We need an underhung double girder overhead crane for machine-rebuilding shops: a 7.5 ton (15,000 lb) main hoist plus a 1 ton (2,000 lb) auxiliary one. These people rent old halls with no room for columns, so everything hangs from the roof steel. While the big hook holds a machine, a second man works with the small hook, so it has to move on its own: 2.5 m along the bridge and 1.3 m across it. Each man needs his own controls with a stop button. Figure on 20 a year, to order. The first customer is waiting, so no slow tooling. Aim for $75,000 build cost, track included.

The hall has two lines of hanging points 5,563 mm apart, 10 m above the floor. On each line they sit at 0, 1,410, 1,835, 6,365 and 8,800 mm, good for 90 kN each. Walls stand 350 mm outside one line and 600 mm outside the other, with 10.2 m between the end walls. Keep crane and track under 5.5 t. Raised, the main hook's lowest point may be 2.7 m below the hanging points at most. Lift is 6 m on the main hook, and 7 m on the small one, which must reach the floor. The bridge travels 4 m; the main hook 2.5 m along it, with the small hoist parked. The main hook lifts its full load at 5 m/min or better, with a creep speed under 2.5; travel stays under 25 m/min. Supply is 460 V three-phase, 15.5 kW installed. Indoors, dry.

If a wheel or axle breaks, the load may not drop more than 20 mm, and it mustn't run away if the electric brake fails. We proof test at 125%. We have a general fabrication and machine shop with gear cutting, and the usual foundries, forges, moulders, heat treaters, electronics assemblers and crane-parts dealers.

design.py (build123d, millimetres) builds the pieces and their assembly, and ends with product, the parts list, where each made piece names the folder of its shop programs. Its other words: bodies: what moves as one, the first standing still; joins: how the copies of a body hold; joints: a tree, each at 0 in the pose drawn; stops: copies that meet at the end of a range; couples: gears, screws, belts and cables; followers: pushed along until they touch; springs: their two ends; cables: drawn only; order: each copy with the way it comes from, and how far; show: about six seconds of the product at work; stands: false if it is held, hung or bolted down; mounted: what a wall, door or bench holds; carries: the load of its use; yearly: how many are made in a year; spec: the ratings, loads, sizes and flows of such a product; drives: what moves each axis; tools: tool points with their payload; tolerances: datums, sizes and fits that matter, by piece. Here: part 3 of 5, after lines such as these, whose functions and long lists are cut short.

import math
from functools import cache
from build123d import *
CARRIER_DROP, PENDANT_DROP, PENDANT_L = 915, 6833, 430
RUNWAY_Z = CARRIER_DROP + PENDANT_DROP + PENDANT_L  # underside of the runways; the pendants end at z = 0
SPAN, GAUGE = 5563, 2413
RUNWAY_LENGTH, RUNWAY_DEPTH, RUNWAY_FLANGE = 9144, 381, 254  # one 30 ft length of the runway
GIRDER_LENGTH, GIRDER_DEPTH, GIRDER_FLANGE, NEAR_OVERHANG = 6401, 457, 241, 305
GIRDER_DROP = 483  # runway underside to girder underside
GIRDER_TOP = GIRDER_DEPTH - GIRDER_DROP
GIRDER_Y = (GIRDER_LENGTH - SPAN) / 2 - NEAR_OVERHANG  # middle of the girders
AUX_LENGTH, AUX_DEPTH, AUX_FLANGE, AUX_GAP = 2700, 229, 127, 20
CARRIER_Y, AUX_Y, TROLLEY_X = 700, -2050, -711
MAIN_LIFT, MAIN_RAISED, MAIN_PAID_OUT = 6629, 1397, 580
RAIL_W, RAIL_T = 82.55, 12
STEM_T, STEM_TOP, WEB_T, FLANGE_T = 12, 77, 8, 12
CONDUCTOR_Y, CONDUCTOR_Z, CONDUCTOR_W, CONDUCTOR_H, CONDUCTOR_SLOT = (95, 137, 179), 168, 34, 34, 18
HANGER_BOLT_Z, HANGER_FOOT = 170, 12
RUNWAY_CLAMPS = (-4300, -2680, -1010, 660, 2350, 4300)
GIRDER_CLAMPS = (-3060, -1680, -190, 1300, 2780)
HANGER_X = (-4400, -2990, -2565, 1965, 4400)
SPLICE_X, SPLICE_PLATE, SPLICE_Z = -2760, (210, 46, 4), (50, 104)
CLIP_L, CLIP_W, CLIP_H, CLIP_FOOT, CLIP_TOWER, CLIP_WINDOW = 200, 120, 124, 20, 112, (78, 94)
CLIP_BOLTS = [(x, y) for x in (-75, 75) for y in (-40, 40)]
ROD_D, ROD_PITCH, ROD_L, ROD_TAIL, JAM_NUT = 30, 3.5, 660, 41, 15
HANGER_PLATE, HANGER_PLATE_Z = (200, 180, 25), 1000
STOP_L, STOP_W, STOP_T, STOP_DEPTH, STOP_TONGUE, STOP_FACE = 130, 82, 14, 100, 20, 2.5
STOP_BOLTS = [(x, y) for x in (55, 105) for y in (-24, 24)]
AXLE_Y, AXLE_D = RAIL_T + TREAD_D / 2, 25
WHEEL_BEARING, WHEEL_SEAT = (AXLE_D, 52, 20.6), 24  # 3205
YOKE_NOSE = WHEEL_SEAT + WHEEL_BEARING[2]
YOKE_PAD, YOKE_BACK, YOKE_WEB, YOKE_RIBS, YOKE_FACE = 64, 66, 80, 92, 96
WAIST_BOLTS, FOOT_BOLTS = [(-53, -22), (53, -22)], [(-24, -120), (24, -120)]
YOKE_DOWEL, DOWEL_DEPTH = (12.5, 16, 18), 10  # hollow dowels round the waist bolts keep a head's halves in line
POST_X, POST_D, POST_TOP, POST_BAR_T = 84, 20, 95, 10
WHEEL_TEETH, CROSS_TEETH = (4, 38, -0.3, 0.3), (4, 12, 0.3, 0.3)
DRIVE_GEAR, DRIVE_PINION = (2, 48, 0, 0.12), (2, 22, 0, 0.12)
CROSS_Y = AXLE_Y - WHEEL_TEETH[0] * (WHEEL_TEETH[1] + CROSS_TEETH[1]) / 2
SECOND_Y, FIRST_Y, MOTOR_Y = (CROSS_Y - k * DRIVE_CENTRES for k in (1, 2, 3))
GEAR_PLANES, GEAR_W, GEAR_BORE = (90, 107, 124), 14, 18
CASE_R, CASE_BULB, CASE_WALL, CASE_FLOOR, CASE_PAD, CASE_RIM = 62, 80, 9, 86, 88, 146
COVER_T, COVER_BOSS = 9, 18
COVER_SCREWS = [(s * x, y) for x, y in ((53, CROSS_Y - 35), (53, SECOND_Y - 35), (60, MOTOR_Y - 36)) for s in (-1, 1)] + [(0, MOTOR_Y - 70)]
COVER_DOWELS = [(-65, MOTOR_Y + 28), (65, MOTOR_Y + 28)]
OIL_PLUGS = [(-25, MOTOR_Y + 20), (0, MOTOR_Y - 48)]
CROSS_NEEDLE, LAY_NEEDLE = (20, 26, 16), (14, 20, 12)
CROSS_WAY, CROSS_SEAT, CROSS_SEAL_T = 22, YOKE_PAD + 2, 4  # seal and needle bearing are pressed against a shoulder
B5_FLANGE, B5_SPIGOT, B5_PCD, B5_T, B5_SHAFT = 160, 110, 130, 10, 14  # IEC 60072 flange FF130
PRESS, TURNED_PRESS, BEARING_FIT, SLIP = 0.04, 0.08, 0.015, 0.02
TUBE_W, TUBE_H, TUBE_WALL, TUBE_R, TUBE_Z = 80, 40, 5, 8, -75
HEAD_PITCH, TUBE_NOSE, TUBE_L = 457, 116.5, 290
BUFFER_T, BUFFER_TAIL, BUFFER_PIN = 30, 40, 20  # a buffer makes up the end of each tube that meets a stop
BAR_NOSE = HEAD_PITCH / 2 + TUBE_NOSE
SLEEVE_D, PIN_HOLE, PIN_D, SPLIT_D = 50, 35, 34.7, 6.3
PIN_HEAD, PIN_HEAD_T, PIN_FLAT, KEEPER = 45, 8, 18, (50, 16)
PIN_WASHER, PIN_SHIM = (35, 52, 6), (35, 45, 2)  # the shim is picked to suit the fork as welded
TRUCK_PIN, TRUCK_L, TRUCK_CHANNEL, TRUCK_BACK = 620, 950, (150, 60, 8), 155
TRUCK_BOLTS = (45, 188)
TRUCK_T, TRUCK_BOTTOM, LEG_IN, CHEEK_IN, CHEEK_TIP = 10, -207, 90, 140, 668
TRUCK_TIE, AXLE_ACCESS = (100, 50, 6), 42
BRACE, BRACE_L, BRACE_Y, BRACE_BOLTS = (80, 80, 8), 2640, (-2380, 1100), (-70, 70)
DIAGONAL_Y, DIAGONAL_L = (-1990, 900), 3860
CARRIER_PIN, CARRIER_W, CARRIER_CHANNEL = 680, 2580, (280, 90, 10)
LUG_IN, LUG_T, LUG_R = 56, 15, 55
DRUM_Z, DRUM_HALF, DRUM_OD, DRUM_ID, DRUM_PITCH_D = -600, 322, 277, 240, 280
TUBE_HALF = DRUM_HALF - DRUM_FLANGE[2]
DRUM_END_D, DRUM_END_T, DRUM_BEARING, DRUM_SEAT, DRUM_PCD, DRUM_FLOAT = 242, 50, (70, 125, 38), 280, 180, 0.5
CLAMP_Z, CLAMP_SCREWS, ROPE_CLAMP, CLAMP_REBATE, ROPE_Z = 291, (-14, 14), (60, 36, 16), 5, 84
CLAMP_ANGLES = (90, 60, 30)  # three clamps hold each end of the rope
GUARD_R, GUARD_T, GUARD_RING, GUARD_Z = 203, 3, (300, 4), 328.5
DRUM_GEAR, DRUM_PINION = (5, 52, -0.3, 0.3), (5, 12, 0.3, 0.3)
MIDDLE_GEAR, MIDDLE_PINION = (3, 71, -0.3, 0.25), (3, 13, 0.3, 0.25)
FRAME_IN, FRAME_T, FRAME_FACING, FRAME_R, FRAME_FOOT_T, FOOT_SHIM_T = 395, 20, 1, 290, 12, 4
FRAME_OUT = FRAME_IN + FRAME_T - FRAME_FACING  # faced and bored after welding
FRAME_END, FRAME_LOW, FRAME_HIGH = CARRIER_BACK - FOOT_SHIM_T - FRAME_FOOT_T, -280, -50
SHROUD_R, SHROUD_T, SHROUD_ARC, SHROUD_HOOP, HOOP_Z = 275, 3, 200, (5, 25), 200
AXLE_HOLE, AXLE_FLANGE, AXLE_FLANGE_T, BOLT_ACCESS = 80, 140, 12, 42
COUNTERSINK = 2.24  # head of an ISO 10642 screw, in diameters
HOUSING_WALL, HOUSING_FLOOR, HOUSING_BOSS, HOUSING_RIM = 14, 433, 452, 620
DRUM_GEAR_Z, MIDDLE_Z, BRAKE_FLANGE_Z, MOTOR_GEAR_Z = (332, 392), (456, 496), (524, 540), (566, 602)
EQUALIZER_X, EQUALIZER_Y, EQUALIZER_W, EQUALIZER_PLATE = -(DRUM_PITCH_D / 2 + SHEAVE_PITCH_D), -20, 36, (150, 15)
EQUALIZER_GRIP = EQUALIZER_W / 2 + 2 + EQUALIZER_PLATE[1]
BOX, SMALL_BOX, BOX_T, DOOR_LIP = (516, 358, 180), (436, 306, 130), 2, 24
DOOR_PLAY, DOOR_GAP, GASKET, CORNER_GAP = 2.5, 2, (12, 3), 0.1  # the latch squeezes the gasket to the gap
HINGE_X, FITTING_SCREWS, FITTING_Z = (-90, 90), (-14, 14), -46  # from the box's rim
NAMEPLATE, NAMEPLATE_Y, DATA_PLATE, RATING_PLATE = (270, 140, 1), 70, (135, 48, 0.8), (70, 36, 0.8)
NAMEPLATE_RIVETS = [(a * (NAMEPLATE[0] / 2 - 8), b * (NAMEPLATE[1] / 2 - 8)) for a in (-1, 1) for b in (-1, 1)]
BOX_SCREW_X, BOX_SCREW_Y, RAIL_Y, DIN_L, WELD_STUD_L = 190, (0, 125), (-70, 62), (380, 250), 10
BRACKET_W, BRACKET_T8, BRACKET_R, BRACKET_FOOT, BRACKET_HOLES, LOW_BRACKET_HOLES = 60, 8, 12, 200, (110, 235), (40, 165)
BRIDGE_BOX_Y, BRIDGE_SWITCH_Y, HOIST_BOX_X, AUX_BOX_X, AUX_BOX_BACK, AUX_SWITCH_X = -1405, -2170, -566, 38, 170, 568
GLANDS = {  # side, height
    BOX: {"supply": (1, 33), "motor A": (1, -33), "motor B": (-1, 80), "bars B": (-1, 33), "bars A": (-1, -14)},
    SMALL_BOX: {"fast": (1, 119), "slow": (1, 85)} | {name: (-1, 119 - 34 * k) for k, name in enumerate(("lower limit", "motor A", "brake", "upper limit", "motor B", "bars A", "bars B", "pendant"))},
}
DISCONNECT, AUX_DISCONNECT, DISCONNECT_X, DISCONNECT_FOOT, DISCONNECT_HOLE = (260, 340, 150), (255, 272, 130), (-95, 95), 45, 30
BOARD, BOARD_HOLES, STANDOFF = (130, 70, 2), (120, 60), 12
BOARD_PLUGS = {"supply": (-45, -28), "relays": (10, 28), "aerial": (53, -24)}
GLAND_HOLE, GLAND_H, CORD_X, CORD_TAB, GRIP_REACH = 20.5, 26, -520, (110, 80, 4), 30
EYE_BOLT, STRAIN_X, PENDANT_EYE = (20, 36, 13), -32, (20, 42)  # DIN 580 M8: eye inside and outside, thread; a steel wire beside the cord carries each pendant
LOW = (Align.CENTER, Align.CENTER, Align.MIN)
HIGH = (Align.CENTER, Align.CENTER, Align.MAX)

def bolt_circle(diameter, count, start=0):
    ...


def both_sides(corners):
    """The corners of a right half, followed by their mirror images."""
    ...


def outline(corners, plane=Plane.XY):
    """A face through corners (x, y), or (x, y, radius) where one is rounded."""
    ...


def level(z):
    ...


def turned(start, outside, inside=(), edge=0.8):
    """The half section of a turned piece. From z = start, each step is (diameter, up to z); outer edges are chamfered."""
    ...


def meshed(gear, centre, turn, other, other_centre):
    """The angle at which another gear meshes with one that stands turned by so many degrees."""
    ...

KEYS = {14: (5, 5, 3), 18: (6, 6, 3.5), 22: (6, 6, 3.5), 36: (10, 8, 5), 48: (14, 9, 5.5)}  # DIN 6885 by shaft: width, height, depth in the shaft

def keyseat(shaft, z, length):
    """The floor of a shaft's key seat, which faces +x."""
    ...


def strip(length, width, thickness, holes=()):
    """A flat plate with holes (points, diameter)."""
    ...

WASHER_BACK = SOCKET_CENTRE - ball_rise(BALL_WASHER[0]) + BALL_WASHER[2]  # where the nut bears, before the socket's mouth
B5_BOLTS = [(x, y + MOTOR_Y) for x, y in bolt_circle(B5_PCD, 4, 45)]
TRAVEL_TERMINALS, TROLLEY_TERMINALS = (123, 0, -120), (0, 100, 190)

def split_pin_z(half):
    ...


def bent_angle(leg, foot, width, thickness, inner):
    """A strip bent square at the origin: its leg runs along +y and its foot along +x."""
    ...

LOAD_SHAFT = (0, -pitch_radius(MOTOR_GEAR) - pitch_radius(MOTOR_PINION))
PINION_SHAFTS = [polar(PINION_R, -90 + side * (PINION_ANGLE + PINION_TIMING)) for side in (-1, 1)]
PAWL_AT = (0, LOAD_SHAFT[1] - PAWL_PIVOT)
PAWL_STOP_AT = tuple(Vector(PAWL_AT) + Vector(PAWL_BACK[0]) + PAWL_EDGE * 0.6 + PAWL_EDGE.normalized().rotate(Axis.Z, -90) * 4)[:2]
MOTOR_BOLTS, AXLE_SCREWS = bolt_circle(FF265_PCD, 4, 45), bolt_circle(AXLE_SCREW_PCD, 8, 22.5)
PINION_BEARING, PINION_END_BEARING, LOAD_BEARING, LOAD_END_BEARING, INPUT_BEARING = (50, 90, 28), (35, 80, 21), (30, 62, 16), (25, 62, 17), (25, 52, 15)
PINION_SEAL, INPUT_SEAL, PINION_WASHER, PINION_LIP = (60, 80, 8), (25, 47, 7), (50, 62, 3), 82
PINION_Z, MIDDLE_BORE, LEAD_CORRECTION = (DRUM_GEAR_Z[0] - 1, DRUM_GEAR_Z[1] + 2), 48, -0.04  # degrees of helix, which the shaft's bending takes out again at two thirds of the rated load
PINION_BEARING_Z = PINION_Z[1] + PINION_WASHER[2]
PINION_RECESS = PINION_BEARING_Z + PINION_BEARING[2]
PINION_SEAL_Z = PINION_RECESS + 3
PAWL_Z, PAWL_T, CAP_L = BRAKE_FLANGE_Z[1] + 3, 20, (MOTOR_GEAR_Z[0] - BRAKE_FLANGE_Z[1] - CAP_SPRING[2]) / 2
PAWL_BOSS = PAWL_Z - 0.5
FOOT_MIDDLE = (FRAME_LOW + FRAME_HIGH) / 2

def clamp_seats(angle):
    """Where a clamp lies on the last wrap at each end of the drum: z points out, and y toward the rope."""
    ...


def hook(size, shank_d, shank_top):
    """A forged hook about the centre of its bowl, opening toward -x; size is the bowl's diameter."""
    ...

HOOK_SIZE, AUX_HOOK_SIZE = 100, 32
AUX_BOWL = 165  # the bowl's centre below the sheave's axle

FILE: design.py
def make_aux_hook():
    with BuildPart() as part:
        add(hook(AUX_HOOK_SIZE, 20, AUX_BOWL - 86))
        with Locations((0, 0, AUX_BOWL - 87)):
            Cylinder(30 / 2, 12, align=LOW)
    return part.part


def make_limit_weight():
    """Hangs from z = 0, round the rope's dead end; the block lifts it to stop the hoist."""
    with BuildPart() as part:
        with Locations((-30, 0, 0)):
            Box(90, 60, 70, align=HIGH)
            fillet(part.edges(), 10)
            Hole(12 / 2, 71)
    return part.part


# ================================================================ Control boxes and switchgear
def tray(width, height, depth):
    """A folded sheet, open toward +z. Its sides meet at their inner edges, and the corners are welded shut."""
    bend = 2 * BOX_T
    with BuildPart() as part:
        for plane, across, along in ((Plane.XZ, width, height), (Plane.YZ, height, width)):
            half = across / 2
            extrude(outline(both_sides([(half, 0, bend), (half, depth), (half - BOX_T, depth), (half - BOX_T, BOX_T, BOX_T)]), plane), along / 2 - bend - 0.5, both=True)
            with BuildSketch(plane):
                with GridLocations(across - BOX_T, 0, 2, 1):
                    with Locations((0, bend)):
                        Rectangle(BOX_T, depth - bend, align=(Align.CENTER, Align.MIN))
            extrude(amount=along / 2 - BOX_T - CORNER_GAP, both=True)
    return part.part


def box_screws():
    return [(s * BOX_SCREW_X, y) for s in (-1, 1) for y in BOX_SCREW_Y]


def door_screws(size, side):
    """Those of the latch on the top wall (1), or of the hinges on the bottom wall (-1)."""
    return [(middle + x, side * size[1] / 2, size[2] + FITTING_Z) for middle in ((0,) if side > 0 else HINGE_X) for x in FITTING_SCREWS]


def control_box(size):
    width, _, depth = size
    with BuildPart() as part:
        add(tray(*size))
        with Locations(*box_screws()):
            Hole(9 / 2, BOX_T + 1)
        with Locations(*(Location(point, (90, 0, 0)) for side in (-1, 1) for point in door_screws(size, side))):
            Hole(3.8 / 2, BOX_T + 1)
        for side, y in [*GLANDS[size].values(), (1, AERIAL_Y)]:
            with Locations(Plane.YZ.shift_origin((0, y, depth / 2)).offset(side * width / 2)):
                Hole(GLAND_HOLE / 2, BOX_T + 1)
    return part.part


def make_control_box():
    return control_box(BOX)


def make_hoist_box():
    return control_box(SMALL_BOX)


def door(size):
    rim = 2 * (DOOR_PLAY + BOX_T)
    return tray(size[0] + rim, size[1] + rim, DOOR_LIP)


def make_control_door():
    with BuildPart() as part:
        add(door(BOX))
        with Locations(*((x, y + NAMEPLATE_Y) for x, y in NAMEPLATE_RIVETS)):
            Hole(3.1 / 2, BOX_T + 1)
    return part.part


def make_hoist_door():
    return door(SMALL_BOX)


def gasket(size):
    with BuildPart() as part:
        with BuildSketch():
            Rectangle(size[0] + 1, size[1] + 1)
            offset(amount=-GASKET[0], mode=Mode.SUBTRACT)
        extrude(amount=GASKET[1])
    return part.part


def make_door_hinge():
    """On a wall whose outside is y = 0 and whose rim is z = 0; one leaf is screwed to it, and the other welded to the door's lip."""
    lip, knuckle = DOOR_PLAY + BOX_T, DOOR_GAP + BOX_T - DOOR_LIP - 5
    with BuildPart() as part:
        with BuildSketch(Plane.YZ):
            with Locations((0, FITTING_Z - 12)):
                Rectangle(2, knuckle - FITTING_Z + 12, align=(Align.MIN, Align.MIN))
            with Locations((lip + 0.1, knuckle)):
                Circle(lip)
            with Locations((lip, knuckle)):
                Rectangle(2, -knuckle - 2, align=(Align.MIN, Align.MIN))
        extrude(amount=25, both=True)
        with Locations(*(Location((x, 0, FITTING_Z), (90, 0, 0)) for x in FITTING_SCREWS)):
            Hole(5.2 / 2, 3)
    return part.part


def make_door_latch():
    """Placed like a hinge; its hook draws the door's face down."""
    face, lip = DOOR_GAP + BOX_T, DOOR_PLAY + BOX_T + 1
    with BuildPart() as part:
        with Locations((0, 0, FITTING_Z)):
            Box(44, 2, 24, align=(Align.CENTER, Align.MIN, Align.CENTER))
        lever = [(1, FITTING_Z - 22), (6, FITTING_Z - 22, 2), (13, FITTING_Z + 10, 6), (lip + 2, face - DOOR_LIP), (lip + 2, face + 2, 3), (-10, face + 2), (-10, face), (lip, face), (lip, face - DOOR_LIP - 4), (1, face - DOOR_LIP - 4)]
        extrude(outline(lever, Plane.YZ), 8, both=True)
        with Locations(*(Location((x, 0, FITTING_Z), (90, 0, 0)) for x in FITTING_SCREWS)):
            Hole(5.2 / 2, 3)
    return part.part


def make_nameplate():
    return strip(*NAMEPLATE, [(NAMEPLATE_RIVETS, 3.1)])


def make_data_plate():
    return strip(*DATA_PLATE)


def make_rating_plate():
    return strip(*RATING_PLATE)


def make_plate_rivet():
    grip = NAMEPLATE[2] + BOX_T
    with BuildPart() as part:
        head = [(2.65, 0), (2.2, 1), (1.3, 1.6), (0, 1.8)]
        revolve(outline([*((r, -grip - z) for r, z in head[::-1]), (1.5, -grip), (1.5, 0), *head], Plane.XZ), Axis.Z)
    return part.part


BOARD_AT = (125, -70)
AERIAL_Y = BOARD_AT[1] + BOARD_PLUGS["aerial"][1]
PANEL_T, PANEL_SIZE = 5, (2 * BOX_SCREW_X + 30, 286)
RAILS = [((0, RAIL_Y[1]), DIN_L[0]), ((-70, RAIL_Y[0]), DIN_L[1])]  # middle, length


def rail_screws():
    return [(x + s * (length / 2 - 8), y) for (x, y), length in RAILS for s in (-1, 1)]


def board_holes(centre=(0, 0)):
    return [(centre[0] + a * BOARD_HOLES[0] / 2, centre[1] + b * BOARD_HOLES[1] / 2) for a in (-1, 1) for b in (-1, 1)]


EARTH_STUD, SHELL_STUD, DOOR_STUD = (-BOX_SCREW_X, -125), (-135, 28), (-150, -128)  # on the panel, on the left wall (y, z) and on the door


def make_mounting_panel():
    return strip(*PANEL_SIZE, PANEL_T, [(box_screws(), 9), (rail_screws(), 4), (board_holes(BOARD_AT), 4.2), ([EARTH_STUD], 6)])


def din_rail(length):
    """35 mm top-hat rail, EN 60715."""
    with BuildPart() as part:
        extrude(outline(both_sides([(13.5, 0), (13.5, 6.5), (17.5, 6.5), (17.5, 7.5), (12.5, 7.5), (12.5, 1)]), Plane.YZ), length / 2, both=True)
        with Locations((-length / 2 + 8, 0), (length / 2 - 8, 0)):
            Hole(4.5 / 2, 2)
    return part.part


SWITCHGEAR = {  # width, height, depth, poles
    "Fuse holder": (54, 80, 62, 3), "Contactor": (45, 78, 92, 4), "Reversing contactor": (90, 78, 92, 8), "Speed contactor": (90, 78, 92, 8), "Overload relay": (45, 70, 80, 4),
    "Soft starter": (45, 90, 100, 4), "Stop relay": (22, 78, 80, 2), "Control transformer": (84, 90, 100, 6), "Terminal block": (48, 50, 48, 6), "Brake rectifier": (22, 70, 60, 2),
}


def switchgear(width, height, depth, poles):
    """A device that clips on a top-hat rail, with a row of terminals on each shoulder."""
    with BuildPart() as part:
        corners = [(0, 7.5), (17.5, 7.5), (17.5, 3), (height / 2, 3), (height / 2, depth * 0.7), (height / 4, depth * 0.7), (height / 4, depth), (0, depth)]
        extrude(outline(both_sides(corners), Plane.YZ), width / 2, both=True)
        with BuildSketch(level(depth * 0.7)):
            with GridLocations(width / poles, height * 0.75, poles, 2):
                Circle(3)
        extrude(amount=-6, mode=Mode.SUBTRACT)
    return part.part


def make_relay_board():
    with BuildPart() as part:
        Box(*BOARD, align=LOW)
        with Locations(*board_holes()):
            Hole(3.2 / 2, 2)
    return part.part


def make_gland():
    with BuildPart() as part:
        add(hexagon(24, 8))
        revolve(turned(-10, [(20, 8), (22, GLAND_H)], edge=2), Axis.Z)
        Hole(14.5 / 2, 30)
    return part.part


def make_gland_nut():
    with BuildPart() as part:
        add(hexagon(26, 6))
        Hole(20 / 2, 7)
    return part.part


def make_aerial():
    """A flat cap on the box's side, whose steel would shield the receiver"""
    with BuildPart() as part:
        revolve(turned(-10, [(20, 0), (36, 12)], edge=3), Axis.Z)
    return part.part


def make_cord_tab():
    """Holds the gland of the pendant's cord and the eye of its strain wire"""
    return strip(*CORD_TAB, [([(0, GRIP_REACH / 2)], GLAND_HOLE), ([(STRAIN_X, GRIP_REACH / 2)], 8.5)])


def make_eye_bolt():
    """Its collar bears on z = 0, and its eye stands upright, turned 30 degrees about z from the plane y = 0."""
    inside, outside, thread_length = EYE_BOLT
    with BuildPart() as part:
        revolve(turned(-thread_length, [(8, 0), (inside, 5)]), Axis.Z)
        with Locations((0, 0, outside / 2 + 0.5)):
            Torus((inside + outside) / 4, (outside - inside) / 4, rotation=(90, 30, 0))
    return part.part


def box_bracket(holes, leg, foot=BRACKET_FOOT):
    with BuildPart() as part:
        add(bent_angle(leg, foot, BRACKET_W, BRACKET_T8, BRACKET_R))
        with Locations(Plane.YZ):
            with Locations(*((y, 0) for y in holes)):
                Hole(8 / 2, BRACKET_T8 + 1)
    return part.part


def make_box_bracket():
    return box_bracket(BRACKET_HOLES, BRACKET_HOLES[1] + 25)


def make_low_box_bracket():
    return box_bracket(LOW_BRACKET_HOLES, LOW_BRACKET_HOLES[1] + 25)


def make_switch_bracket():
    return box_bracket([DISCONNECT_HOLE], 200, AUX_FLANGE / 2)


def make_box_strap():
    return strip(BRACKET_W, CARRIER_CHANNEL[0] + 20, BRACKET_T8, [([(0, y) for y in BOX_SCREW_Y], 8)])


def disconnect(width, height, depth):
    """A fused safety switch; its back is z = 0, and its bottom y = 0."""
    with BuildPart() as part:
        with Locations((0, height / 2)):
            Box(width, height, depth - 12, align=LOW)
        fillet(part.edges().filter_by(Axis.Z), 8)
        with BuildSketch(level(depth - 12)):
            with Locations((0, height * 0.6)):
                RectangleRounded(width - 50, height * 0.62, 12)
        extrude(amount=12, taper=35)
        with BuildSketch(level(depth)):
            with Locations((0, height * 0.64)):
                Rectangle(84, 96)
        extrude(amount=1.5)
        with Locations((width / 2, height * 0.62, depth / 2)):  # handle
            Cylinder(18, 30, rotation=(0, 90, 0))
            with Locations((20, 45, 0)):
                Box(12, 130, 20)
        with Locations((0, height / 2, 3)):
            Box(width - 8, height - 8, depth - 17, align=LOW, mode=Mode.SUBTRACT)
        for x in DISCONNECT_X:  # feet
            with Locations((x, 0, 0)):
                Box(36, 60, 3, align=LOW)
            with Locations((x, DISCONNECT_HOLE - DISCONNECT_FOOT)):
                Hole(9 / 2, 4)
        for x, y, z in switch_entries((width, height, depth)):
            with Locations((math.copysign(abs(x) - 12, x), y, z)):
                Cylinder(13, 24, rotation=(0, 90, 0))
    return part.part


def switch_entries(size):
    """The mouths of its cable connectors: two for the supply, one for the load."""
    width, _, depth = size
    return [(width / 2 + 22, 28, depth / 2 - 18), (width / 2 + 22, 28, depth / 2 + 18), (-width / 2 - 22, 28, depth / 2)]


def make_pendant():
    """Hangs from z = 0: a stop button and eight push buttons."""
    with BuildPart() as part:
        with Locations((0, 0, -50)):
            Box(80, 62, PENDANT_L - 50, align=HIGH)
        fillet(part.edges(), 14)
        Cone(22, 9, 52, align=HIGH)
        with BuildSketch(Plane.YZ.offset(STRAIN_X)):  # eye for the strain wire
            with Locations((0, -PENDANT_EYE[1] - 8)):
                SlotCenterToCenter(16, PENDANT_EYE[0], rotation=90)
            with Locations((0, -PENDANT_EYE[1])):
                Circle(4, mode=Mode.SUBTRACT)
        extrude(amount=3, both=True)
        with Locations(Plane.XZ.offset(31)):
            with Locations((0, -95)):
                Cylinder(20, 22, align=LOW)
            with Locations(*((0, -150 - 34 * k) for k in range(8))):
                Cylinder(13, 6, align=LOW)
    return part.part


# ================================================================ Standard parts
HEXAGONS = {6: (10, 4, 5.2), 8: (13, 5.3, 6.8), 10: (16, 6.4, 8.4), 12: (18, 7.5, 10.8), 16: (24, 10, 14.8), 20: (30, 12.5, 18), 24: (36, 15, 21.5), 30: (46, 18.7, 25.6)}  # across flats, head, nut


def hexagon(flats, height):
    """A hexagon with chamfered corners, standing on z = 0."""
    with BuildPart() as part:
        with BuildSketch():
            RegularPolygon(flats / 2, 6, major_radius=False)
        extrude(amount=height)
        edge = flats * 0.06
        revolve(outline([(0, 0), (flats * 0.6, 0), (flats * 0.6, height - edge), (flats * 0.49, height), (0, height)], Plane.XZ), Axis.Z, mode=Mode.INTERSECT)
    return part.part


def hex_bolt(d, length):
    with BuildPart() as part:
        add(hexagon(*HEXAGONS[d][:2]))
        Cylinder(d / 2, length, align=HIGH)
    return part.part


def hex_nut(d, height=None):
    flats, _, usual = HEXAGONS[d]
    with BuildPart() as part:
        add(hexagon(flats, height or usual))
        Hole(d / 2, 2 * d)
    return part.part


def lock_nut(d):
    flats, _, height = HEXAGONS[d]
    with BuildPart() as part:
        add(hex_nut(d))
        with Locations((0, 0, height)):
            Cone(0.47 * flats, 0.4 * flats, 0.3 * d, align=LOW)
        Hole(d / 2, 2 * d)
    return part.part


def make_breather():
    with BuildPart() as part:
        add(hexagon(24, 7))
        revolve(turned(-18, [(20, 12)]), Axis.Z)
        Cylinder(6 / 2, 18, align=HIGH, mode=Mode.SUBTRACT)
    return part.part


def cap_screw(d, length):
    with BuildPart() as part:
        Cylinder({3: 5.5, 5: 8.5, 6: 10, 8: 13, 16: 24}[d] / 2, d, align=LOW)
        Cylinder(d / 2, length, align=HIGH)
        with BuildSketch(level(d)):
            RegularPolygon(0.4 * d, 6, major_radius=False)
        extrude(amount=-0.55 * d, mode=Mode.SUBTRACT)
    return part.part


def countersunk_screw(d, length):
    head = COUNTERSINK * d / 2
    with BuildPart() as part:
        revolve(outline([(0, -length), (d / 2, -length), (d / 2, d / 2 - head), (head, 0), (0, 0)], Plane.XZ), Axis.Z)
        with BuildSketch():
            RegularPolygon(0.3 * d, 6, major_radius=False)
        extrude(amount=-0.44 * d, mode=Mode.SUBTRACT)
    return part.part


def pan_screw(d, length):
    with BuildPart() as part:
        revolve(outline([(0, -length), (d / 2, -length), (d / 2, 0), (0.95 * d, 0), (0.95 * d, 0.74 * d, 0.4 * d), (0, 0.74 * d)], Plane.XZ), Axis.Z)
        with Locations((0, 0, 0.74 * d)):
            for angle in (0, 90):
                Box(d, 0.2 * d, 0.7 * d, rotation=(0, 0, angle), mode=Mode.SUBTRACT)
    return part.part


def rod(d, length):
    """A threaded rod, set screw or plug, from z = 0 down."""
    with BuildPart() as part:
        Cylinder(d / 2, length, align=HIGH)
    return part.part


def ring(bore, outside, width):
    """A dowel, washer, seal, spring or bearing ring, standing on z = 0."""
    with BuildPart() as part:
        Cylinder(outside / 2, width, align=LOW)
        if bore:
            Hole(bore / 2, width + 1)
    return part.part


def drawn_cup(bore, outside, width):
    """A needle bearing, whose thin cup is oversize until its seat squeezes it."""
    return ring(bore + 0.03, outside + PRESS, width)


def make_yoke_dowel():
    bore, outside, length = YOKE_DOWEL
    with BuildPart() as part:
        revolve(turned(0, [(outside, length)], [(bore, length)], edge=0.5), Axis.Z)
    return part.part


def bearing_ring(size, inner, track=True):
    bore, outside, width = size
    play = 0 if inner else 0.05
    land, ridge = ((bore + (outside - bore) * share) / 2 + play for share in (0.32, 0.68))
    seat, edge = (bore / 2, bore / 2 + 0.6) if inner else (outside / 2, outside / 2 - 0.6)
    with BuildPart() as part:
        balls = [(land, width * 0.25 - play), (ridge, width * 0.35 - play), (ridge, width * 0.65 + play), (land, width * 0.75 + play)]
        corners = [(seat, 0.6), (edge, 0), (land, 0), *balls * track, (land, width), (edge, width), (seat, width - 0.6)]
        revolve(outline(corners, Plane.XZ), Axis.Z)
    return part.part


def key(shaft, length):
    with BuildPart() as part:
        extrude(keyseat(shaft, 0, length), KEYS[shaft][1])
    return part.part


def make_snap_ring():
    with BuildPart() as part:
        with BuildSketch():
            Circle(55 / 2)
            with Locations((0, 1)):
                Circle(47 / 2, mode=Mode.SUBTRACT)
            Rectangle(8, 30, align=(Align.CENTER, Align.MIN), mode=Mode.SUBTRACT)
        extrude(amount=2)
    return part.part


def make_split_pin():
    """Through a headed pin along y, with its legs opened."""
    reach = PIN_D / 2 + 1
    with BuildPart() as part:
        Cylinder(SPLIT_D / 2 - 0.2, 2 * reach + 4, rotation=(90, 0, 0))
        with BuildSketch():
            with Locations((0, reach + 6)):
                Circle(6)
                Circle(3, mode=Mode.SUBTRACT)
            for side in (-1, 1):
                SlotCenterPoint((side * 6, -reach - 6), (side * 1, -reach - 1.5), 3)
        extrude(amount=2, both=True)
    return part.part


# ================================================================ How the copies stand, are joined and go together
# Nuts that carry load have a locking insert, a jam nut or a pin. Studs, brake pins and screws in tapped steel or iron are set with thread locker, and oil plugs with sealant.
PLACES, BODIES, JOINS, JOINTS, COUPLES, STOPS, SPRINGS, ORDER = {}, {"runways": []}, [], [], [], [], [], []
X, Y, Z = Vector(1, 0, 0), Vector(0, 1, 0), Vector(0, 0, 1)
FLIP = Rot(0, 180, 0)


def facing(origin, out, up=Z):
    """A place whose z axis points out, and whose y axis points up."""
    return Plane(origin, x_dir=Vector(up).cross(Vector(out)), z_dir=out).location


def aimed(origin, out):
    return Plane(origin, z_dir=out).location


def rounded(vector):
    return [round(v, 4) + 0 for v in vector]


class Unit:
    """A sub-assembly: its copies are placed in one frame, in the order in which they go together."""

    def __init__(self, name, body, frame):
        self.name, self.body, self.frame, self.steps = name, body, frame, []

    def point(self, *local):
        return rounded((self.frame * Pos(*local)).position)

    def way(self, local):
        return rounded((self.frame * Pos(local)).position - self.frame.position)

    def part(self, name, place=Pos(), body=None):
        return Unit(f"{self.name} {name}", body or self.body, self.frame * place)

    def within(self, frame, body=None):
        """Another frame, or body, for the same sub-assembly."""
        unit = Unit(self.name, body or self.body, frame)
        unit.steps = self.steps
        return unit

    def copy(self, piece, place, body=None, **joins):
        PLACES.setdefault(piece, []).append(self.frame * place)
        name = f"{piece}-{len(PLACES[piece])}"
        BODIES.setdefault(body or self.body, []).append(name)
        for kind, others in joins.items():
            JOINS.extend([name, other, kind] for other in ([others] if isinstance(others, str) else others))
        return name

    def step(self, copies, *moves, **words):
        """moves lead from the copies' place outward."""
        if len(moves) > 1:
            words["path"] = [self.way(move) for move in moves]
        elif moves:
            words |= {"from": self.way(moves[0].normalized()), "travel": round(moves[0].length)}
        self.steps.append({"put": list(copies), **words})

    def put(self, piece, place, *moves, body=None, **joins):
        name = self.copy(piece, place, body, **joins)
        self.step([name], *moves)
        return name

    def put_all(self, piece, places, *moves, body=None, **joins):
        names = [self.copy(piece, place, body, **joins) for place in places]
        self.step(names, *moves)
        return names

    def fasten(self, piece, points, out, travel, *further, body=None, **joins):
        """Screws, nuts or pins, whose z axis points out."""
        return self.put_all(piece, [aimed(point, out) for point in points], out * travel, *further, body=body, **joins)

    def bolt(self, bolt, nut, points, out, grip, *further):
        self.fasten(bolt, points, out, grip + 30, *further)
        self.fasten(nut, [Vector(point) - out * grip for point in points], -out, 32, *further)

    def bearing(self, piece, place, move, inner, outer):
        """inner, outer: the body of each ring, and the copy that it is pressed on or into, if any."""
        rings = [self.copy(f"{piece} {ring}", place, body, press=seat or []) for ring, (body, seat) in (("inner", inner), ("outer", outer))]
        self.step(rings, *move)
        return rings

    def take(self, unit, *moves):
        ORDER.append({"group": unit.name, "steps": unit.steps})
        self.step(["@" + unit.name], *moves)

    def hinge(self, name, at, axis=Z, on=None, **words):
        """A new body that turns on this unit's; joint and body share the name."""
        JOINTS.append({"name": name, "type": "hinge", "on": on or self.body, "moves": name, "at": self.point(*at), "axis": self.way(axis), **words})
        return name


def geared(follower, driver):
    """Each is (joint, copy, gear)."""
    COUPLES.append({"follows": follower[0], "drive": driver[0], "ratio": -driver[2][1] / follower[2][1], "between": [follower[1], driver[1]]})


def spun(point, angle, z=0):
    return Pos(point[0], point[1], z) * Rot(0, 0, angle)


def raised(points, z):
    return [(x, y, z) for x, y in points]


# ---------------------------------------------------------------- Track
def beam(kind, name, body, frame, depth, spliced=False):
    """Tread, stem, web and top flange, welded by submerged arc; x runs along the beam."""
    unit = Unit(name, body, frame)
    unit.tread = unit.put(f"{kind} tread", Pos())
    stem = unit.put(f"{kind} stem", facing((0, STEM_T / 2, (RAIL_T + STEM_TOP) / 2), -Y), Z * 20, weld=unit.tread)
    webs, flanges = [], []
    for length in (kind, f"{kind} end")[: 1 + spliced]:
        webs.append(unit.put(f"{length} web", facing((0, WEB_T / 2, 0), -Y), Z * 20, weld=[stem, *webs]))
        flanges.append(unit.put(f"{length} flange", Pos(0, 0, depth - FLANGE_T), Z * 20, weld=[webs[-1], *flanges]))
    for s in (-1, 1) if spliced else ():
        for thickness, z, onto in zip((STEM_T, WEB_T), SPLICE_Z, (stem, webs)):
            unit.put("Splice plate", facing((SPLICE_X, s * thickness / 2, z), Y * s), Y * s * 20, weld=onto)
    unit.flange = flanges[0]
    return unit


def hanger(runway, x):
    """A rod with a ball washer, a nut and a jam nut at each end."""
    unit = runway.part(f"hanger {HANGER_X.index(x) + 1}", Pos(x, 0, 0))
    unit.put("Hanger rod", Pos(0, 0, RUNWAY_DEPTH + ROD_TAIL + ROD_L))
    ends = [("Hanger clip", RUNWAY_DEPTH, CLIP_WINDOW[1], Pos()), ("Hanger plate", HANGER_PLATE_Z, HANGER_PLATE[2], FLIP)]
    for piece, z, mouth, turn in ends:
        seat = unit.within(unit.frame * Pos(0, 0, z + mouth) * turn)
        washer = seat.put("Ball washer", Pos(), Z * -70, rests=seat.put(piece, turn * Pos(0, 0, -mouth), Z * -100))
        seat.fasten("Hanger nut", [(0, 0, -WASHER_BACK)], -Z, 55, rests=washer)
        seat.fasten("Jam nut", [(0, 0, -WASHER_BACK - HEXAGONS[ROD_D][2])], -Z, 30)
    runway.take(unit, Z * 20)
    for s in (-1, 1):
        runway.bolt("Clip bolt", "Nut M16", [(x + a, b, RUNWAY_DEPTH + CLIP_FOOT) for a, b in CLIP_BOLTS if b * s > 0], Z, CLIP_FOOT + FLANGE_T, Y * s * 120)


WAYS = {2: "Twin", 3: "Triple"}


def electrify(unit, kind, stations, bars):
    """Three phases and earth; the stop circuit has two more bars on the girder and one on the auxiliary beam. bars: how many on each side of the web."""
    clamps = {side: unit.put_all(f"{WAYS[count]} clamp", [Pos(x, side * WEB_T / 2, 0) * Rot(0, 0, 90 - 90 * side) for x in stations], Y * side * 60) for side, count in bars.items()}
    unit.bolt("Clamp bolt", "Nut M10", [(x, WEB_T / 2 + HANGER_FOOT, HANGER_BOLT_Z) for x in stations], Y, WEB_T + 2 * HANGER_FOOT)
    for side, count in bars.items():
        unit.put_all(f"{kind} conductor", [Pos(0, side * y, CONDUCTOR_Z) for y in CONDUCTOR_Y[:count]], Z * -40, clamp=clamps[side])
    return bars


def end_stops(unit, rail, reach):
    """Bolted on once the wheels are on the rail. Gives the stops at -x and +x."""
    stops = []
    for turn in (180, 0):
        end = unit.within(rail.frame * Rot(0, 0, turn) * Pos(reach, 0, 0), rail.body)
        stops.append(end.put("End stop", Pos(), X * (STOP_L + 10)))
        for side in (-1, 1):
            end.bolt("Stop bolt", "Nut M10", [(x, y, RAIL_T) for x, y in STOP_BOLTS if y * side > 0], Z, RAIL_T + STOP_T, Y * side * 40)
    return stops


# ---------------------------------------------------------------- Wheel heads
def yoke_side(head, name, place, yoke, wheel_piece, turn=0):
    """A yoke half or gear case with its wheel."""
    side = head.part(name, place)
    body = head.hinge(f"{side.name} wheel", (0, AXLE_Y, 0))
    rim = side.part("wheel", Pos(0, AXLE_Y, 0))
    wheel_copy = rim.put(wheel_piece, Rot(0, 0, turn), body=body)
    rim.bearing("Wheel bearing", Pos(0, 0, WHEEL_SEAT), [Z * 40], (side.body, None), (body, wheel_copy))
    rim.put("Snap ring", Pos(0, 0, YOKE_NOSE + 0.05), Z * 20, body=body, snap=wheel_copy)
    rim.put("Axle", Pos(), Z * -115)
    side.yoke = side.put(yoke, Pos())
    side.take(rim, Z * -85)
    side.fasten("Axle nut", [(0, AXLE_Y, YOKE_FACE)], Z, 30)
    side.wheel = (body, wheel_copy, WHEEL_TEETH)
    return side


def gear_train(side, cross, box_toward):
    """Fills a gear case, closes it and fits the motor. Gives the motor's two parts, and its terminal box."""
    output = side.within(side.frame * spun((0, CROSS_Y), 90), cross[0])
    output.put("Drive key", Pos(0, 0, GEAR_PLANES[2] + GEAR_W / 2 + 1), X * 8, Z * 30, press=cross[1])
    side.put_all("Lay needle", [Pos(0, y, CASE_PAD - LAY_NEEDLE[2] - 1) for y in (FIRST_Y, SECOND_Y)], Z * 80, press=side.yoke)
    turns, last = {}, ((0, CROSS_Y), 90)
    for y in (SECOND_Y, FIRST_Y, MOTOR_Y):
        turns[y] = meshed(DRIVE_GEAR, *last, DRIVE_PINION, (0, y))
        last = ((0, y), turns[y])
    shafts = []
    for stage, (piece, y) in enumerate((("First shaft", FIRST_Y), ("Second shaft", SECOND_Y))):
        lay = side.part(piece.lower(), spun((0, y), turns[y]), side.hinge(f"{side.name} {piece.lower()}", (0, y, 0)))
        shaft = lay.put(piece, Pos())
        lay.put("Lay key", Pos(0, 0, GEAR_PLANES[stage] + GEAR_W / 2 - 0.5), X * 8, press=shaft)
        shafts.append((lay.body, shaft, lay.put("Drive gear", Pos(0, 0, GEAR_PLANES[stage]), Z * -50, press=shaft)))
        side.take(lay, Z * 80)
    gear = output.put("Drive gear", Pos(0, 0, GEAR_PLANES[2]), Z * 30, press=cross[1])
    side.fasten("Cover dowel", raised(COVER_DOWELS, CASE_RIM - 10), Z, 20, press=side.yoke)
    lid = side.part("cover", Pos(0, 0, CASE_RIM))  # on liquid gasket
    cover = lid.put("Gear cover", Pos())
    lid.put_all("Lay needle", [Pos(0, y, 1) for y in (FIRST_Y, SECOND_Y)], Z * -20, press=cover)
    lid.fasten("Oil plug", raised(OIL_PLUGS, COVER_T + 4), Z, 15)
    side.take(lid, Z * 30)

    motor = side.part("motor", Pos(0, MOTOR_Y, YOKE_PAD))
    rotor = side.hinge(f"{side.name} rotor", (0, MOTOR_Y, 0))
    stator = Rot(0, 0, 90 - 90 * box_toward)
    kind = "Aux travel motor" if side.body == "aux bridge" else "Travel motor"  # same frame, less power
    parts = [motor.copy(kind, stator), motor.copy(f"{kind} shaft", Rot(0, 0, turns[MOTOR_Y]), rotor)]
    motor.step(parts)
    pinion = motor.put("Drive pinion", spun((0, 0), turns[MOTOR_Y], -YOKE_PAD), Z * 40, body=rotor, press=parts[1])
    side.take(motor, Z * -50)
    for s in (-1, 1):
        side.fasten("Motor bolt", [(x, y, YOKE_PAD - B5_T) for x, y in B5_BOLTS if x * s > 0], -Z, 21, X * s * 50)
    geared((shafts[1][0], shafts[1][1], DRIVE_PINION), (cross[0], gear, DRIVE_GEAR))
    geared((shafts[0][0], shafts[0][1], DRIVE_PINION), (shafts[1][0], shafts[1][2], DRIVE_GEAR))
    geared((rotor, pinion, DRIVE_PINION), (shafts[0][0], shafts[0][2], DRIVE_GEAR))
    return parts, motor.frame * stator * Pos(TRAVEL_TERMINALS)


def post_bar_on(side, unit, bar, post, y, z, toward):
    """A bar with collector posts, welded aside; toward lists the ends that have one."""
    weldment = side.part("posts", Pos(0, y, z))
    plate = weldment.put(bar, Pos())
    posts = weldment.put_all(post, [aimed((s * POST_X, POST_TOP - y, POST_BAR_T + POST_D / 2), Y) for s in toward], Z * 20, weld=plate)
    fitter = unit.within(side.frame)
    fitter.take(weldment, Z * 30)
    return fitter, posts


def collector_on(fitter, piece, post, toward, z):
    place = Plane((toward * POST_X, 0, z + POST_BAR_T + POST_D / 2), x_dir=X * toward, z_dir=Y).location
    fitter.put(piece, place, Y * 60, clamp=post)
    COLLECTORS.setdefault(fitter.body, []).append(fitter.frame * place * Pos(24, z - YOKE_FACE, POST_TOP - 40))


COLLECTORS, MOTORS = {}, {}

def wheel_head(bar, x, out, rail, drive=None, collectors=()):
    """Closes a head round the king pin at x. out is the side of the tapped half or the gear case: -1 or 1 along the bar's y.
    collectors: (side along y, direction along x) of each."""
    head = bar.within(bar.frame * facing((x, 0, 0), Y * out))  # heads swivel a little on their king pins, and bars rock on their pins; all are listed with their frame's body
    head.name += " head " + "AB"[x > 0]
    wheel_piece = "Geared wheel" if drive else "Wheel"
    turn = meshed(CROSS_TEETH, (0, CROSS_Y), 90, WHEEL_TEETH, (0, AXLE_Y))
    yoke = {None: "Tapped yoke half", "case": "Gear case", "gearmotor": "Gearmotor yoke half"}[drive]
    front, back = yoke_side(head, "front", Pos(), yoke, wheel_piece, turn), yoke_side(head, "back", FLIP, "Yoke half", wheel_piece, turn)
    posts = {side * out: -toward * side for side, toward in collectors}  # by half, in that half's own frame

    for side in (front,) if drive else (front, back):
        COUPLES.append({"follows": side.wheel[0], "drive": bar.body, "between": [side.wheel[1], rail.tread], "friction": True})
    front.fasten("Yoke dowel", raised(WAIST_BOLTS, YOKE_DOWEL[2] / 2), -Z, 20, press=front.yoke)
    if drive:
        front.put("Cross seal", Pos(0, CROSS_Y, CROSS_SEAT), Z * 85, press=front.yoke)
        front.put("Cross needle", Pos(0, CROSS_Y, CROSS_SEAT + CROSS_SEAL_T), Z * 80, press=front.yoke)
        back.put("Cross needle", Pos(0, CROSS_Y, CROSS_SEAT), Z * 40, press=back.yoke)
        body = head.hinge(f"{head.name} cross shaft", (0, CROSS_Y, 0))
        cross = (body, front.put("Cross shaft", spun((0, CROSS_Y), 90), Z * -150, body=body), CROSS_TEETH)
        geared(cross, front.wheel)
        geared(back.wheel, cross)
    if drive == "case":
        MOTORS.setdefault(bar.body, []).append(gear_train(front, cross, out * (1 if x > 0 else -1)))
        free = COVER_SCREWS[2:] if bar.body == "bridge" else COVER_SCREWS
        front.fasten("Cover screw", raised(free, CASE_RIM + COVER_T), Z, 30)
        if bar.body == "bridge":
            fitter, pegs = post_bar_on(front, front, "Cover bar", "Cover post", COVER_SCREWS[0][1], CASE_RIM + COVER_T, (-1, 1))
            front.fasten("Cover bar screw", raised(COVER_SCREWS[:2], CASE_RIM + COVER_T + POST_BAR_T), Z, 40)
            if toward := posts.pop(1, 0):
                collector_on(fitter, "Offset collector", pegs[toward > 0], toward, CASE_RIM + COVER_T)
    if drive == "gearmotor":
        front.put("Drive key", spun((0, CROSS_Y), 90, GEAR_PLANES[2] + GEAR_W / 2 + 1), Y * 8, body=body, press=cross[1])
        parts = [front.copy("Trolley gearmotor", Pos(0, CROSS_Y, YOKE_FACE)), front.copy("Trolley gearmotor hub", spun((0, CROSS_Y), 90, YOKE_FACE), body, press=cross[1])]
        front.step(parts, Z * 60)
        front.fasten("Waist screw", raised(WAIST_BOLTS, YOKE_FACE + POST_BAR_T), Z, 32)
        MOTORS[bar.body] = [(parts, front.frame * Pos(0, CROSS_Y, YOKE_FACE) * Pos(TROLLEY_TERMINALS))]

    head.take(front, Z * (260 if drive else 60))
    head.take(back, Z * -100)
    head.fasten("Yoke bolt", raised(FOOT_BOLTS + ([] if -1 in posts else WAIST_BOLTS), -YOKE_FACE), -Z, 135)
    for half, toward in posts.items():
        side = front if half > 0 else back
        fitter, pegs = post_bar_on(side, bar, "Post bar", "Collector post", WAIST_BOLTS[0][1], YOKE_FACE, (toward,))
        fitter.fasten("Waist screw" if half > 0 else "Long yoke bolt", raised(WAIST_BOLTS, YOKE_FACE + POST_BAR_T), Z, 35 if half > 0 else 145)
        collector_on(fitter, f"{WAYS[rail.bars[half * out]]} collector", pegs[0], toward, YOKE_FACE)


def king_pin(unit, x, tube_copy):
    unit.put("King pin", Pos(x, 0, TUBE_Z - TUBE_H / 2), Z * -20, weld=tube_copy)


def tube_end(x):
    """The place of a tube, or its buffer, that ends at x."""
    return Pos(x, 0, TUBE_Z) * Rot(0, 0, 180 * (x > 0))


def buffer(unit, x, tube_copy):
    end = unit.within(unit.frame * tube_end(x))
    pad = end.put("Buffer", Pos(), X * -(BUFFER_TAIL + 5))
    end.put("Buffer pin", Pos(BUFFER_T + BUFFER_PIN, 0, -TUBE_H / 2), Z * -(TUBE_H + 5), press=tube_copy)
    return pad


def load_bar(name, body, frame, plate, sleeve_piece, exposed):
    """Two tubes between two plates, with a sleeve for the pin; x runs along the rail. exposed: the end that has a buffer, if any."""
    bar = Unit(name, body, frame)
    tubes = {e: bar.copy("Buffer tube" if e == exposed else "Load tube", tube_end(e * BAR_NOSE)) for e in (-1, 1)}
    bar.step(tubes.values())
    plates = [bar.put(plate, facing((0, s * TUBE_W / 2, TUBE_Z), Y * s), Y * s * 20, weld=tubes.values()) for s in (-1, 1)]
    bar.put(sleeve_piece, aimed((0, 0, TUBE_Z), Y), Y * 200, weld=plates)
    for e, tube_copy in tubes.items():
        king_pin(bar, e * HEAD_PITCH / 2, tube_copy)
    bar.buffer = exposed and buffer(bar, exposed * BAR_NOSE, tubes[exposed])
    return bar


def keeper(unit, place, half, plate):
    """Welded beside a pin's head, so that the pin can't turn."""
    unit.within(unit.frame * place).put("Pin keeper", Pos(0, -PIN_FLAT - KEEPER[1] / 2 - 0.2, -half - PIN_HEAD_T), Z * -10, weld=plate)


def pin_through(unit, piece, place, half):
    """A headed pin along the place's z axis, with its shim, washer and split pin."""
    fitter = unit.within(unit.frame * place)
    pin = fitter.put(piece, Pos(), Z * -(2 * half + 30))
    fitter.put("Pin shim", Pos(0, 0, half), Z * 26)
    fitter.put("Pin washer", Pos(0, 0, half + PIN_SHIM[2]), Z * 24)
    fitter.put("Split pin", Pos(0, 0, split_pin_z(half)) * Rot(0, 0, 90), X * -55, stake=pin)  # its legs are bent open


def slide(name, on, axis, at, stops, ends, **words):
    """stops: the end stop and the buffer that meets it, at each end."""
    JOINTS.append({"name": name, "type": "slide", "on": on, "moves": name, "at": at, "axis": rounded(axis), "range": list(ends), **words})
    STOPS.extend({"joint": name, "at": end, "between": list(pair)} for end, pair in zip(ends, stops) if pair)


# ---------------------------------------------------------------- Control boxes
def earth_stud(unit, point, out, sheet):
    unit.fasten("Weld stud", [Vector(point) + out * WELD_STUD_L], out, 15, weld=sheet)
    unit.fasten("Earth nut", [point], out, 15)


def fit_out(unit, kind, size, frame, rows):
    """Fills a box's panel, screws it with the box to the brackets, then closes the box. rows: each rail's devices, by their job."""
    box, (width, height, depth) = unit.within(frame), size
    box.size, box.devices = size, {}
    shell = box.part(f"{kind} box")
    earth_stud(shell, (BOX_T - width / 2, *SHELL_STUD), X, shell.put(f"{kind} box", Pos()))
    for s in (-1, 1):
        glands = [Vector(s * width / 2, y, depth / 2) for side, y in GLANDS[size].values() if side == s]
        shell.fasten("Gland", glands, X * s, 20)
        shell.fasten("Gland nut", [point - X * s * BOX_T for point in glands], X * -s, 12, Z * depth)
    aerial = Vector(width / 2, AERIAL_Y, depth / 2)
    shell.fasten("Aerial", [aerial], X, 20)
    shell.fasten("Gland nut", [aerial - X * BOX_T], -X, 12, Z * depth)
    box.take(shell, Z * 40)
    panel = box.part(f"{kind} panel", Pos(0, 0, BOX_T + PANEL_T))
    sheet = panel.put("Mounting panel", Pos(0, 0, -PANEL_T))
    rails = [panel.put(piece, Pos(*middle), Z * 10) for piece, (middle, _) in zip(("Long rail", "Short rail"), RAILS)]
    panel.fasten("Rail screw", raised(rail_screws(), 1), Z, 10)
    panel.put("Earth stud", Pos(*EARTH_STUD, -PANEL_T), Z * -20, press=sheet)
    panel.fasten("Earth nut", raised([EARTH_STUD], 0), Z, 20)
    for rail, ((x, y), length), row in zip(rails, RAILS, rows):
        x -= length / 2 - 16
        for job, piece in row.items():
            across = SWITCHGEAR[piece][0]
            panel.put(piece, Pos(x + across / 2, y, 0), Z * 20, clamp=rail)
            box.devices[job] = (piece, x + across / 2, y)
            x += across + 2
    panel.put_all("Standoff", [Pos(x, y, -PANEL_T) for x, y in board_holes(BOARD_AT)], Z * -15, press=sheet)
    panel.put("Relay board", Pos(*BOARD_AT, STANDOFF - PANEL_T), Z * 20)
    panel.fasten("Board screw", raised(board_holes(BOARD_AT), STANDOFF - PANEL_T + BOARD[2]), Z, 10)
    box.take(panel, Z * depth)
    box.fasten("Box screw", raised(box_screws(), BOX_T + PANEL_T), Z, depth)

    front, face = box.part(f"{kind} door"), depth + DOOR_GAP + BOX_T  # it opens for service only; listed shut with its box
    lid = front.put(f"{kind} door", Pos(0, 0, face) * FLIP)
    earth_stud(front, (*DOOR_STUD, face - BOX_T), -Z, lid)
    front.put(f"{kind} gasket", Pos(0, 0, face - BOX_T - GASKET[1]), Z * -30, glue=lid)
    front.put_all("Door hinge", [Pos(x, -height / 2, depth) * Rot(0, 0, 180) for x in HINGE_X], Y * -20, weld=lid)
    if size == BOX:
        front.put("Nameplate", Pos(0, NAMEPLATE_Y, face), Z * 10)
        front.fasten("Plate rivet", [(x, y + NAMEPLATE_Y, face + NAMEPLATE[2]) for x, y in NAMEPLATE_RIVETS], Z, 10)
    else:
        front.put("Rating plate", Pos(0, -45, face), Z * 10, glue=lid)
    front.put("Data plate", Pos(0, -30 if size == BOX else 8, face), Z * 10, glue=lid)
    box.take(front, Z * 70)
    box.put("Door latch", Pos(0, height / 2, depth), Y * 20)
    for s in (-1, 1):
        box.fasten("Door screw", [Vector(point) + Y * s * 2 for point in door_screws(size, s)], Y * s, 16)
    return box


BRIDGE_GEAR = (
    {"fuses": "Fuse holder", "main": "Contactor", "travel": "Soft starter", "overload A": "Overload relay", "overload B": "Overload relay"},
    {"transformer": "Control transformer", "terminals": "Terminal block", "stop": "Stop relay"},
)
HOIST_GEAR = (
    {"main": "Contactor", "hoist": "Reversing contactor", "speed": "Speed contactor", "slow overload": "Overload relay", "fast overload": "Overload relay", "rectifier": "Brake rectifier"},
    {"fuses": "Fuse holder", "transformer": "Control transformer", "stop": "Stop relay", "travel": "Soft starter"},
)


def brackets(unit, piece, frame, xs, foot, onto):
    """Welds brackets behind a box; foot is the level of their feet in its frame."""
    unit.within(frame).put_all(piece, [facing((x, foot, 0), X, Y) for x in xs], Y * 20, weld=onto)


def disconnect_on(fitter, piece):
    fitter.put(piece, Pos(), Z * 30)
    fitter.fasten("Switch screw", [(x, DISCONNECT_HOLE - DISCONNECT_FOOT, 3) for x in DISCONNECT_X], Z, 15)
    return fitter


# ---------------------------------------------------------------- Runways and bridge
plant = Unit("crane", "runways", Pos(0, 0, RUNWAY_Z))
runways = [beam("Runway", f"{name} runway", "runways", Pos(0, s * SPAN / 2, RUNWAY_Z), RUNWAY_DEPTH, spliced=True) for name, s in (("near", -1), ("far", 1))]
for runway in runways:
    for x in HANGER_X:
        hanger(runway, x)
runways[0].bars = electrify(runways[0], "Runway", RUNWAY_CLAMPS, {-1: 2, 1: 2})

bridge = Unit("bridge", "bridge", Pos(0, 0, RUNWAY_Z))
girders = [beam("Girder", f"{name} girder", "bridge", Pos(s * GAUGE / 2, GIRDER_Y, RUNWAY_Z - GIRDER_DROP) * Rot(0, 0, 90), GIRDER_DEPTH) for name, s in (("left", -1), ("right", 1))]
bridge.take(girders[0])
brace_places = [Pos(0, y, GIRDER_TOP) for y in BRACE_Y]
bridge.put_all("Cross brace", brace_places, Z * 20)
bridge.take(girders[1], Z * -20)
bridge.bolt("Frame bolt", "Nut M16", [(s * GAUGE / 2 + x, y + BRACE[0] * 0.55, GIRDER_TOP - FLANGE_T) for s in (-1, 1) for x in BRACE_BOLTS for y in BRACE_Y], -Z, FLANGE_T + BRACE[2])
bridge.put("Diagonal brace", Pos(0, sum(DIAGONAL_Y) / 2, GIRDER_TOP) * Rot(0, 0, math.degrees(math.atan2(DIAGONAL_Y[1] - DIAGONAL_Y[0], GAUGE))), Z * 20, weld=[g.flange for g in girders])
bridge_box_at = bridge.frame * facing((-(GAUGE + GIRDER_FLANGE) / 2, BRIDGE_BOX_Y, GIRDER_TOP + BRACKET_HOLES[0]), -X)
brackets(bridge, "Box bracket", bridge_box_at, (-BOX_SCREW_X, BOX_SCREW_X), -BRACKET_HOLES[0], girders[0].flange)
bridge_switch_at = bridge.frame * facing((-(GAUGE + GIRDER_FLANGE) / 2, BRIDGE_SWITCH_Y, GIRDER_TOP + DISCONNECT_FOOT), -X)
brackets(bridge, "Switch bracket", bridge_switch_at, DISCONNECT_X, -DISCONNECT_FOOT, girders[0].flange)
girders[0].bars = electrify(bridge.within(girders[0].frame), "Girder", GIRDER_CLAMPS, {-1: 3, 1: 3})

bridge_buffers = {}
for runway, end in zip(runways, (-1, 1)):
    for side in (-1, 1):
        truck = bridge.part(f"{runway.name.split()[0]} {'left' if side < 0 else 'right'} truck", Pos(side * GAUGE / 2, end * SPAN / 2, 0))
        middle = GIRDER_TOP + TRUCK_CHANNEL[0] / 2
        cheeks = {-1: [], 1: []}
        for s in (-1, 1):
            half = truck.part("side " + "AB"[s > 0])
            rail = half.put("Truck channel", facing((0, s * TRUCK_BACK, middle), Y * s))
            half.put("Truck stiffener", facing((-s * TRUCK_T / 2, s * (TRUCK_BACK + TRUCK_CHANNEL[2]), middle), X * s), Y * s * 60, weld=rail)
            half.put("Drop lug", facing((-s * LUG_T / 2, 0, 0), X * s), Y * -s * 20, weld=rail)
            for e in (-1, 1):
                leg = half.put("Truck leg", facing((e * (TRUCK_L + TRUCK_T) / 2 - s * TRUCK_T / 2, 0, 0), X * s), X * e * 20, weld=rail)
                cheeks[e].append(half.put("Truck cheek", facing((0, s * (CHEEK_IN + TRUCK_T / 2) + e * TRUCK_T / 2, 0), Y * -e), X * e * 20, weld=leg))
                if s > 0:
                    keeper(half, facing((e * TRUCK_PIN, 0, TUBE_Z), -Y), CHEEK_IN + TRUCK_T, cheeks[e][1])
            if s < 0:
                truck.take(half)
                ties = [truck.put("Truck tie", Pos(e * (CHEEK_TIP - TRUCK_TIE[0] / 2 - 8), 0, TRUCK_BOTTOM + 4) * Rot(0, 0, 90), Y * 20, weld=cheeks[e][0]) for e in (-1, 1)]
            else:
                truck.take(half, Y * 20)
                JOINS.extend([tie, cheeks[e][1], "weld"] for tie, e in zip(ties, (-1, 1)))
        for e in (-1, 1):
            bar = load_bar(f"{truck.name} bar {'AB'[e > 0]}", "bridge", truck.frame * Pos(e * TRUCK_PIN, 0, 0), "Bar plate", "Truck sleeve", e * (e == side))
            for h in (-1, 1):
                driven = side == e == h == -1
                wheel_head(bar, h * HEAD_PITCH / 2, -1, runway, "case" if driven else None, ((-1, 1), (1, 1)) if driven and end < 0 else ())
            truck.take(bar, Z * 480)
            pin_through(truck, "Truck pin", facing((e * TRUCK_PIN, 0, TUBE_Z), -Y), CHEEK_IN + TRUCK_T)
            bridge_buffers[end, side, e] = bar.buffer
        bridge.take(truck, Z * 330)
        for s in (-1, 1):
            points = [(side * GAUGE / 2 + a * TRUCK_BOLTS[0], end * SPAN / 2 + s * TRUCK_BOLTS[1], GIRDER_TOP - FLANGE_T) for a in (-1, 1)]
            bridge.bolt("Frame bolt", "Nut M16", points, -Z, FLANGE_T + TRUCK_CHANNEL[2], Y * s * 50)
bridge_box = fit_out(bridge, "Control", BOX, bridge_box_at, BRIDGE_GEAR)
bridge_switch = disconnect_on(bridge.within(bridge_switch_at), "Main disconnect")

# ---------------------------------------------------------------- Main hoist
hoist = Unit("hoist", "carrier", facing((0, CARRIER_Y, RUNWAY_Z + DRUM_Z), -X))
plates = hoist.put("Gear side plate", Pos(0, 0, FRAME_IN)), hoist.copy("Motor side plate", FLIP * Pos(0, 0, FRAME_IN))
cross_members = [hoist.put("Equalizer plate", facing((EQUALIZER_X + s * (EQUALIZER_W / 2 + 2), EQUALIZER_Y, 0), X * s, Y), Z * -20, weld=plates) for s in (-1, 1)]
EQUALIZER_PIN = facing((EQUALIZER_X, EQUALIZER_Y, 0), X, Y)
keeper(hoist, EQUALIZER_PIN, EQUALIZER_GRIP, cross_members[0])
guard = hoist.put("Gear guard", Pos(0, 0, (GUARD_Z + FRAME_IN) / 2), Z * -20, weld=plates[0])
hoist.put("Guard ring", Pos(0, 0, GUARD_Z - GUARD_RING[1]), Z * -20, weld=guard)
shroud = hoist.put("Drum shroud", Pos(), Z * -20, weld=plates)
hoist.put_all("Shroud hoop", [Pos(0, 0, s * HOOP_Z) for s in (-1, 1)], Z * -(FRAME_IN + HOOP_Z + 20), weld=shroud)
hoist.step([plates[1]], Z * -20)
for s in (-1, 1):
    hoist.put("Hoist foot", facing((s * FRAME_END, FOOT_MIDDLE, 0), X * s, Y), X * s * 20, weld=plates)
hoist.fasten("Grease nipple", [(0, -GUARD_R - GUARD_T, (GUARD_Z + FRAME_IN) / 2)], -Y, 15)

DRUM_PER_MM = 2 * 360 / (math.pi * DRUM_PITCH_D)  # two falls a rope
drum = hoist.part("drum", body=hoist.hinge("drum", (0, 0, 0), range=[-MAIN_PAID_OUT * DRUM_PER_MM, (MAIN_LIFT - MAIN_PAID_OUT) * DRUM_PER_MM]))
drum_tube = drum.put("Drum tube", Pos())
drum_ends = [drum.put("Drum end", place, Z * s * 45, weld=drum_tube) for s, place in ((1, Pos()), (-1, FLIP))]
for drum_end, s, place in zip(drum_ends, (1, -1), (Pos(), FLIP)):
    drum.put("Drum flange", place * Pos(0, 0, TUBE_HALF), Z * s * 20, weld=drum_tube)
    drum.bearing("Drum bearing", place * Pos(0, 0, DRUM_SEAT), [Z * s * 50], ("carrier", None), ("drum", drum_end))
drum_gear = drum.put("Drum gear", Pos(), Z * 20)
drum.fasten("Drum gear screw", raised(bolt_circle(DRUM_PCD, 8, 22.5), DRUM_GEAR_Z[1] - 17), Z, 100)
for seats in map(clamp_seats, CLAMP_ANGLES):
    drum.put_all("Rope clamp", [seat.location for seat in seats], seats[0].z_dir * 20)
    drum.fasten("Rope clamp bolt", [seat.from_local_coords((x, 0, ROPE_CLAMP[2])) for x in CLAMP_SCREWS for seat in seats], seats[0].z_dir, 35)
hoist.take(drum, Z * -69, Y * -480)
for s, place in ((1, Pos()), (-1, FLIP)):
    hoist.put("Drum axle", place, Z * s * 140)
    hoist.fasten("Drum axle screw", raised(AXLE_SCREWS, s * (FRAME_OUT + AXLE_FLANGE_T)), Z * s, 35)

case = hoist.part("gear case")
housing = case.put("Hoist gear case", Pos())
case.fasten("Pinion seal", raised(PINION_SHAFTS, PINION_SEAL_Z + PINION_SEAL[2]), -Z, 25, press=housing)
pinion_bodies = [case.hinge(f"{name} drum pinion", (*at, 0)) for name, at in zip(("far", "near"), PINION_SHAFTS)]
load_body, rotor_body = case.hinge("load brake", (*LOAD_SHAFT, 0)), case.hinge("hoist rotor", (0, 0, 0))
inner_rings = {}
for piece, size, at, body in (("Load bearing", LOAD_BEARING, LOAD_SHAFT, load_body), ("Input bearing", INPUT_BEARING, (0, 0), rotor_body)):
    inner_rings[body] = case.bearing(piece, Pos(*at, HOUSING_BOSS - size[2]), [Z * 200], (body, None), ("carrier", None))[0]

# The drum pinions are timed, so that both share the load
pinion_turns = [meshed(DRUM_GEAR, (0, 0), 0, DRUM_PINION, at) + k * 360 / DRUM_PINION[1] for at, k in zip(PINION_SHAFTS, (0, 5))]
load_turn = meshed(MIDDLE_GEAR, PINION_SHAFTS[0], pinion_turns[0], MIDDLE_PINION, LOAD_SHAFT)
shafts, middle_gears = {}, []
for at, turn, body in zip(PINION_SHAFTS, pinion_turns, pinion_bodies):
    stack = case.part(body, spun(at, turn), body)
    shafts[body] = stack.put("Drum pinion", Pos())
    stack.put("Pinion washer", Pos(0, 0, PINION_Z[1]), Z * 255)
    stack.bearing("Pinion bearing", Pos(0, 0, PINION_BEARING_Z), [Z * 255], (body, shafts[body]), ("carrier", None))
    stack.put("Pinion spacer", Pos(0, 0, PINION_RECESS), Z * 225, press=shafts[body])
    case.take(stack, Z * -240)
    fitter = case.within(stack.frame, body)
    fitter.put("Intermediate key", Pos(0, 0, sum(MIDDLE_Z) / 2), X * 12, Z * 190, press=shafts[body])
    middle_gears.append(fitter.put("Intermediate gear", Pos(0, 0, MIDDLE_Z[0]), Z * 195, press=shafts[body]))
    geared((body, shafts[body], DRUM_PINION), ("drum", drum_gear, DRUM_GEAR))

load = case.part("load brake", spun(LOAD_SHAFT, load_turn), load_body)
shafts[load_body] = load.put("Load brake shaft", Pos(), press=inner_rings[load_body])
load.put("Flange key", Pos(0, 0, sum(BRAKE_FLANGE_Z) / 2 + 0.5), X * 12, press=shafts[load_body])
brake_flange = load.put("Brake flange", Pos(), Z * 125, press=shafts[load_body])
case.take(load, Z * 200)
load = case.within(load.frame, load_body)
geared((load_body, shafts[load_body], MIDDLE_PINION), (pinion_bodies[0], middle_gears[0], MIDDLE_GEAR))

pawl_stop = case.fasten("Pawl stop", [(*PAWL_STOP_AT, PAWL_BOSS - 16)], Z, 100, press=housing)[0]
latch = case.part("pawl", Pos(*PAWL_AT, PAWL_Z), "pawl")
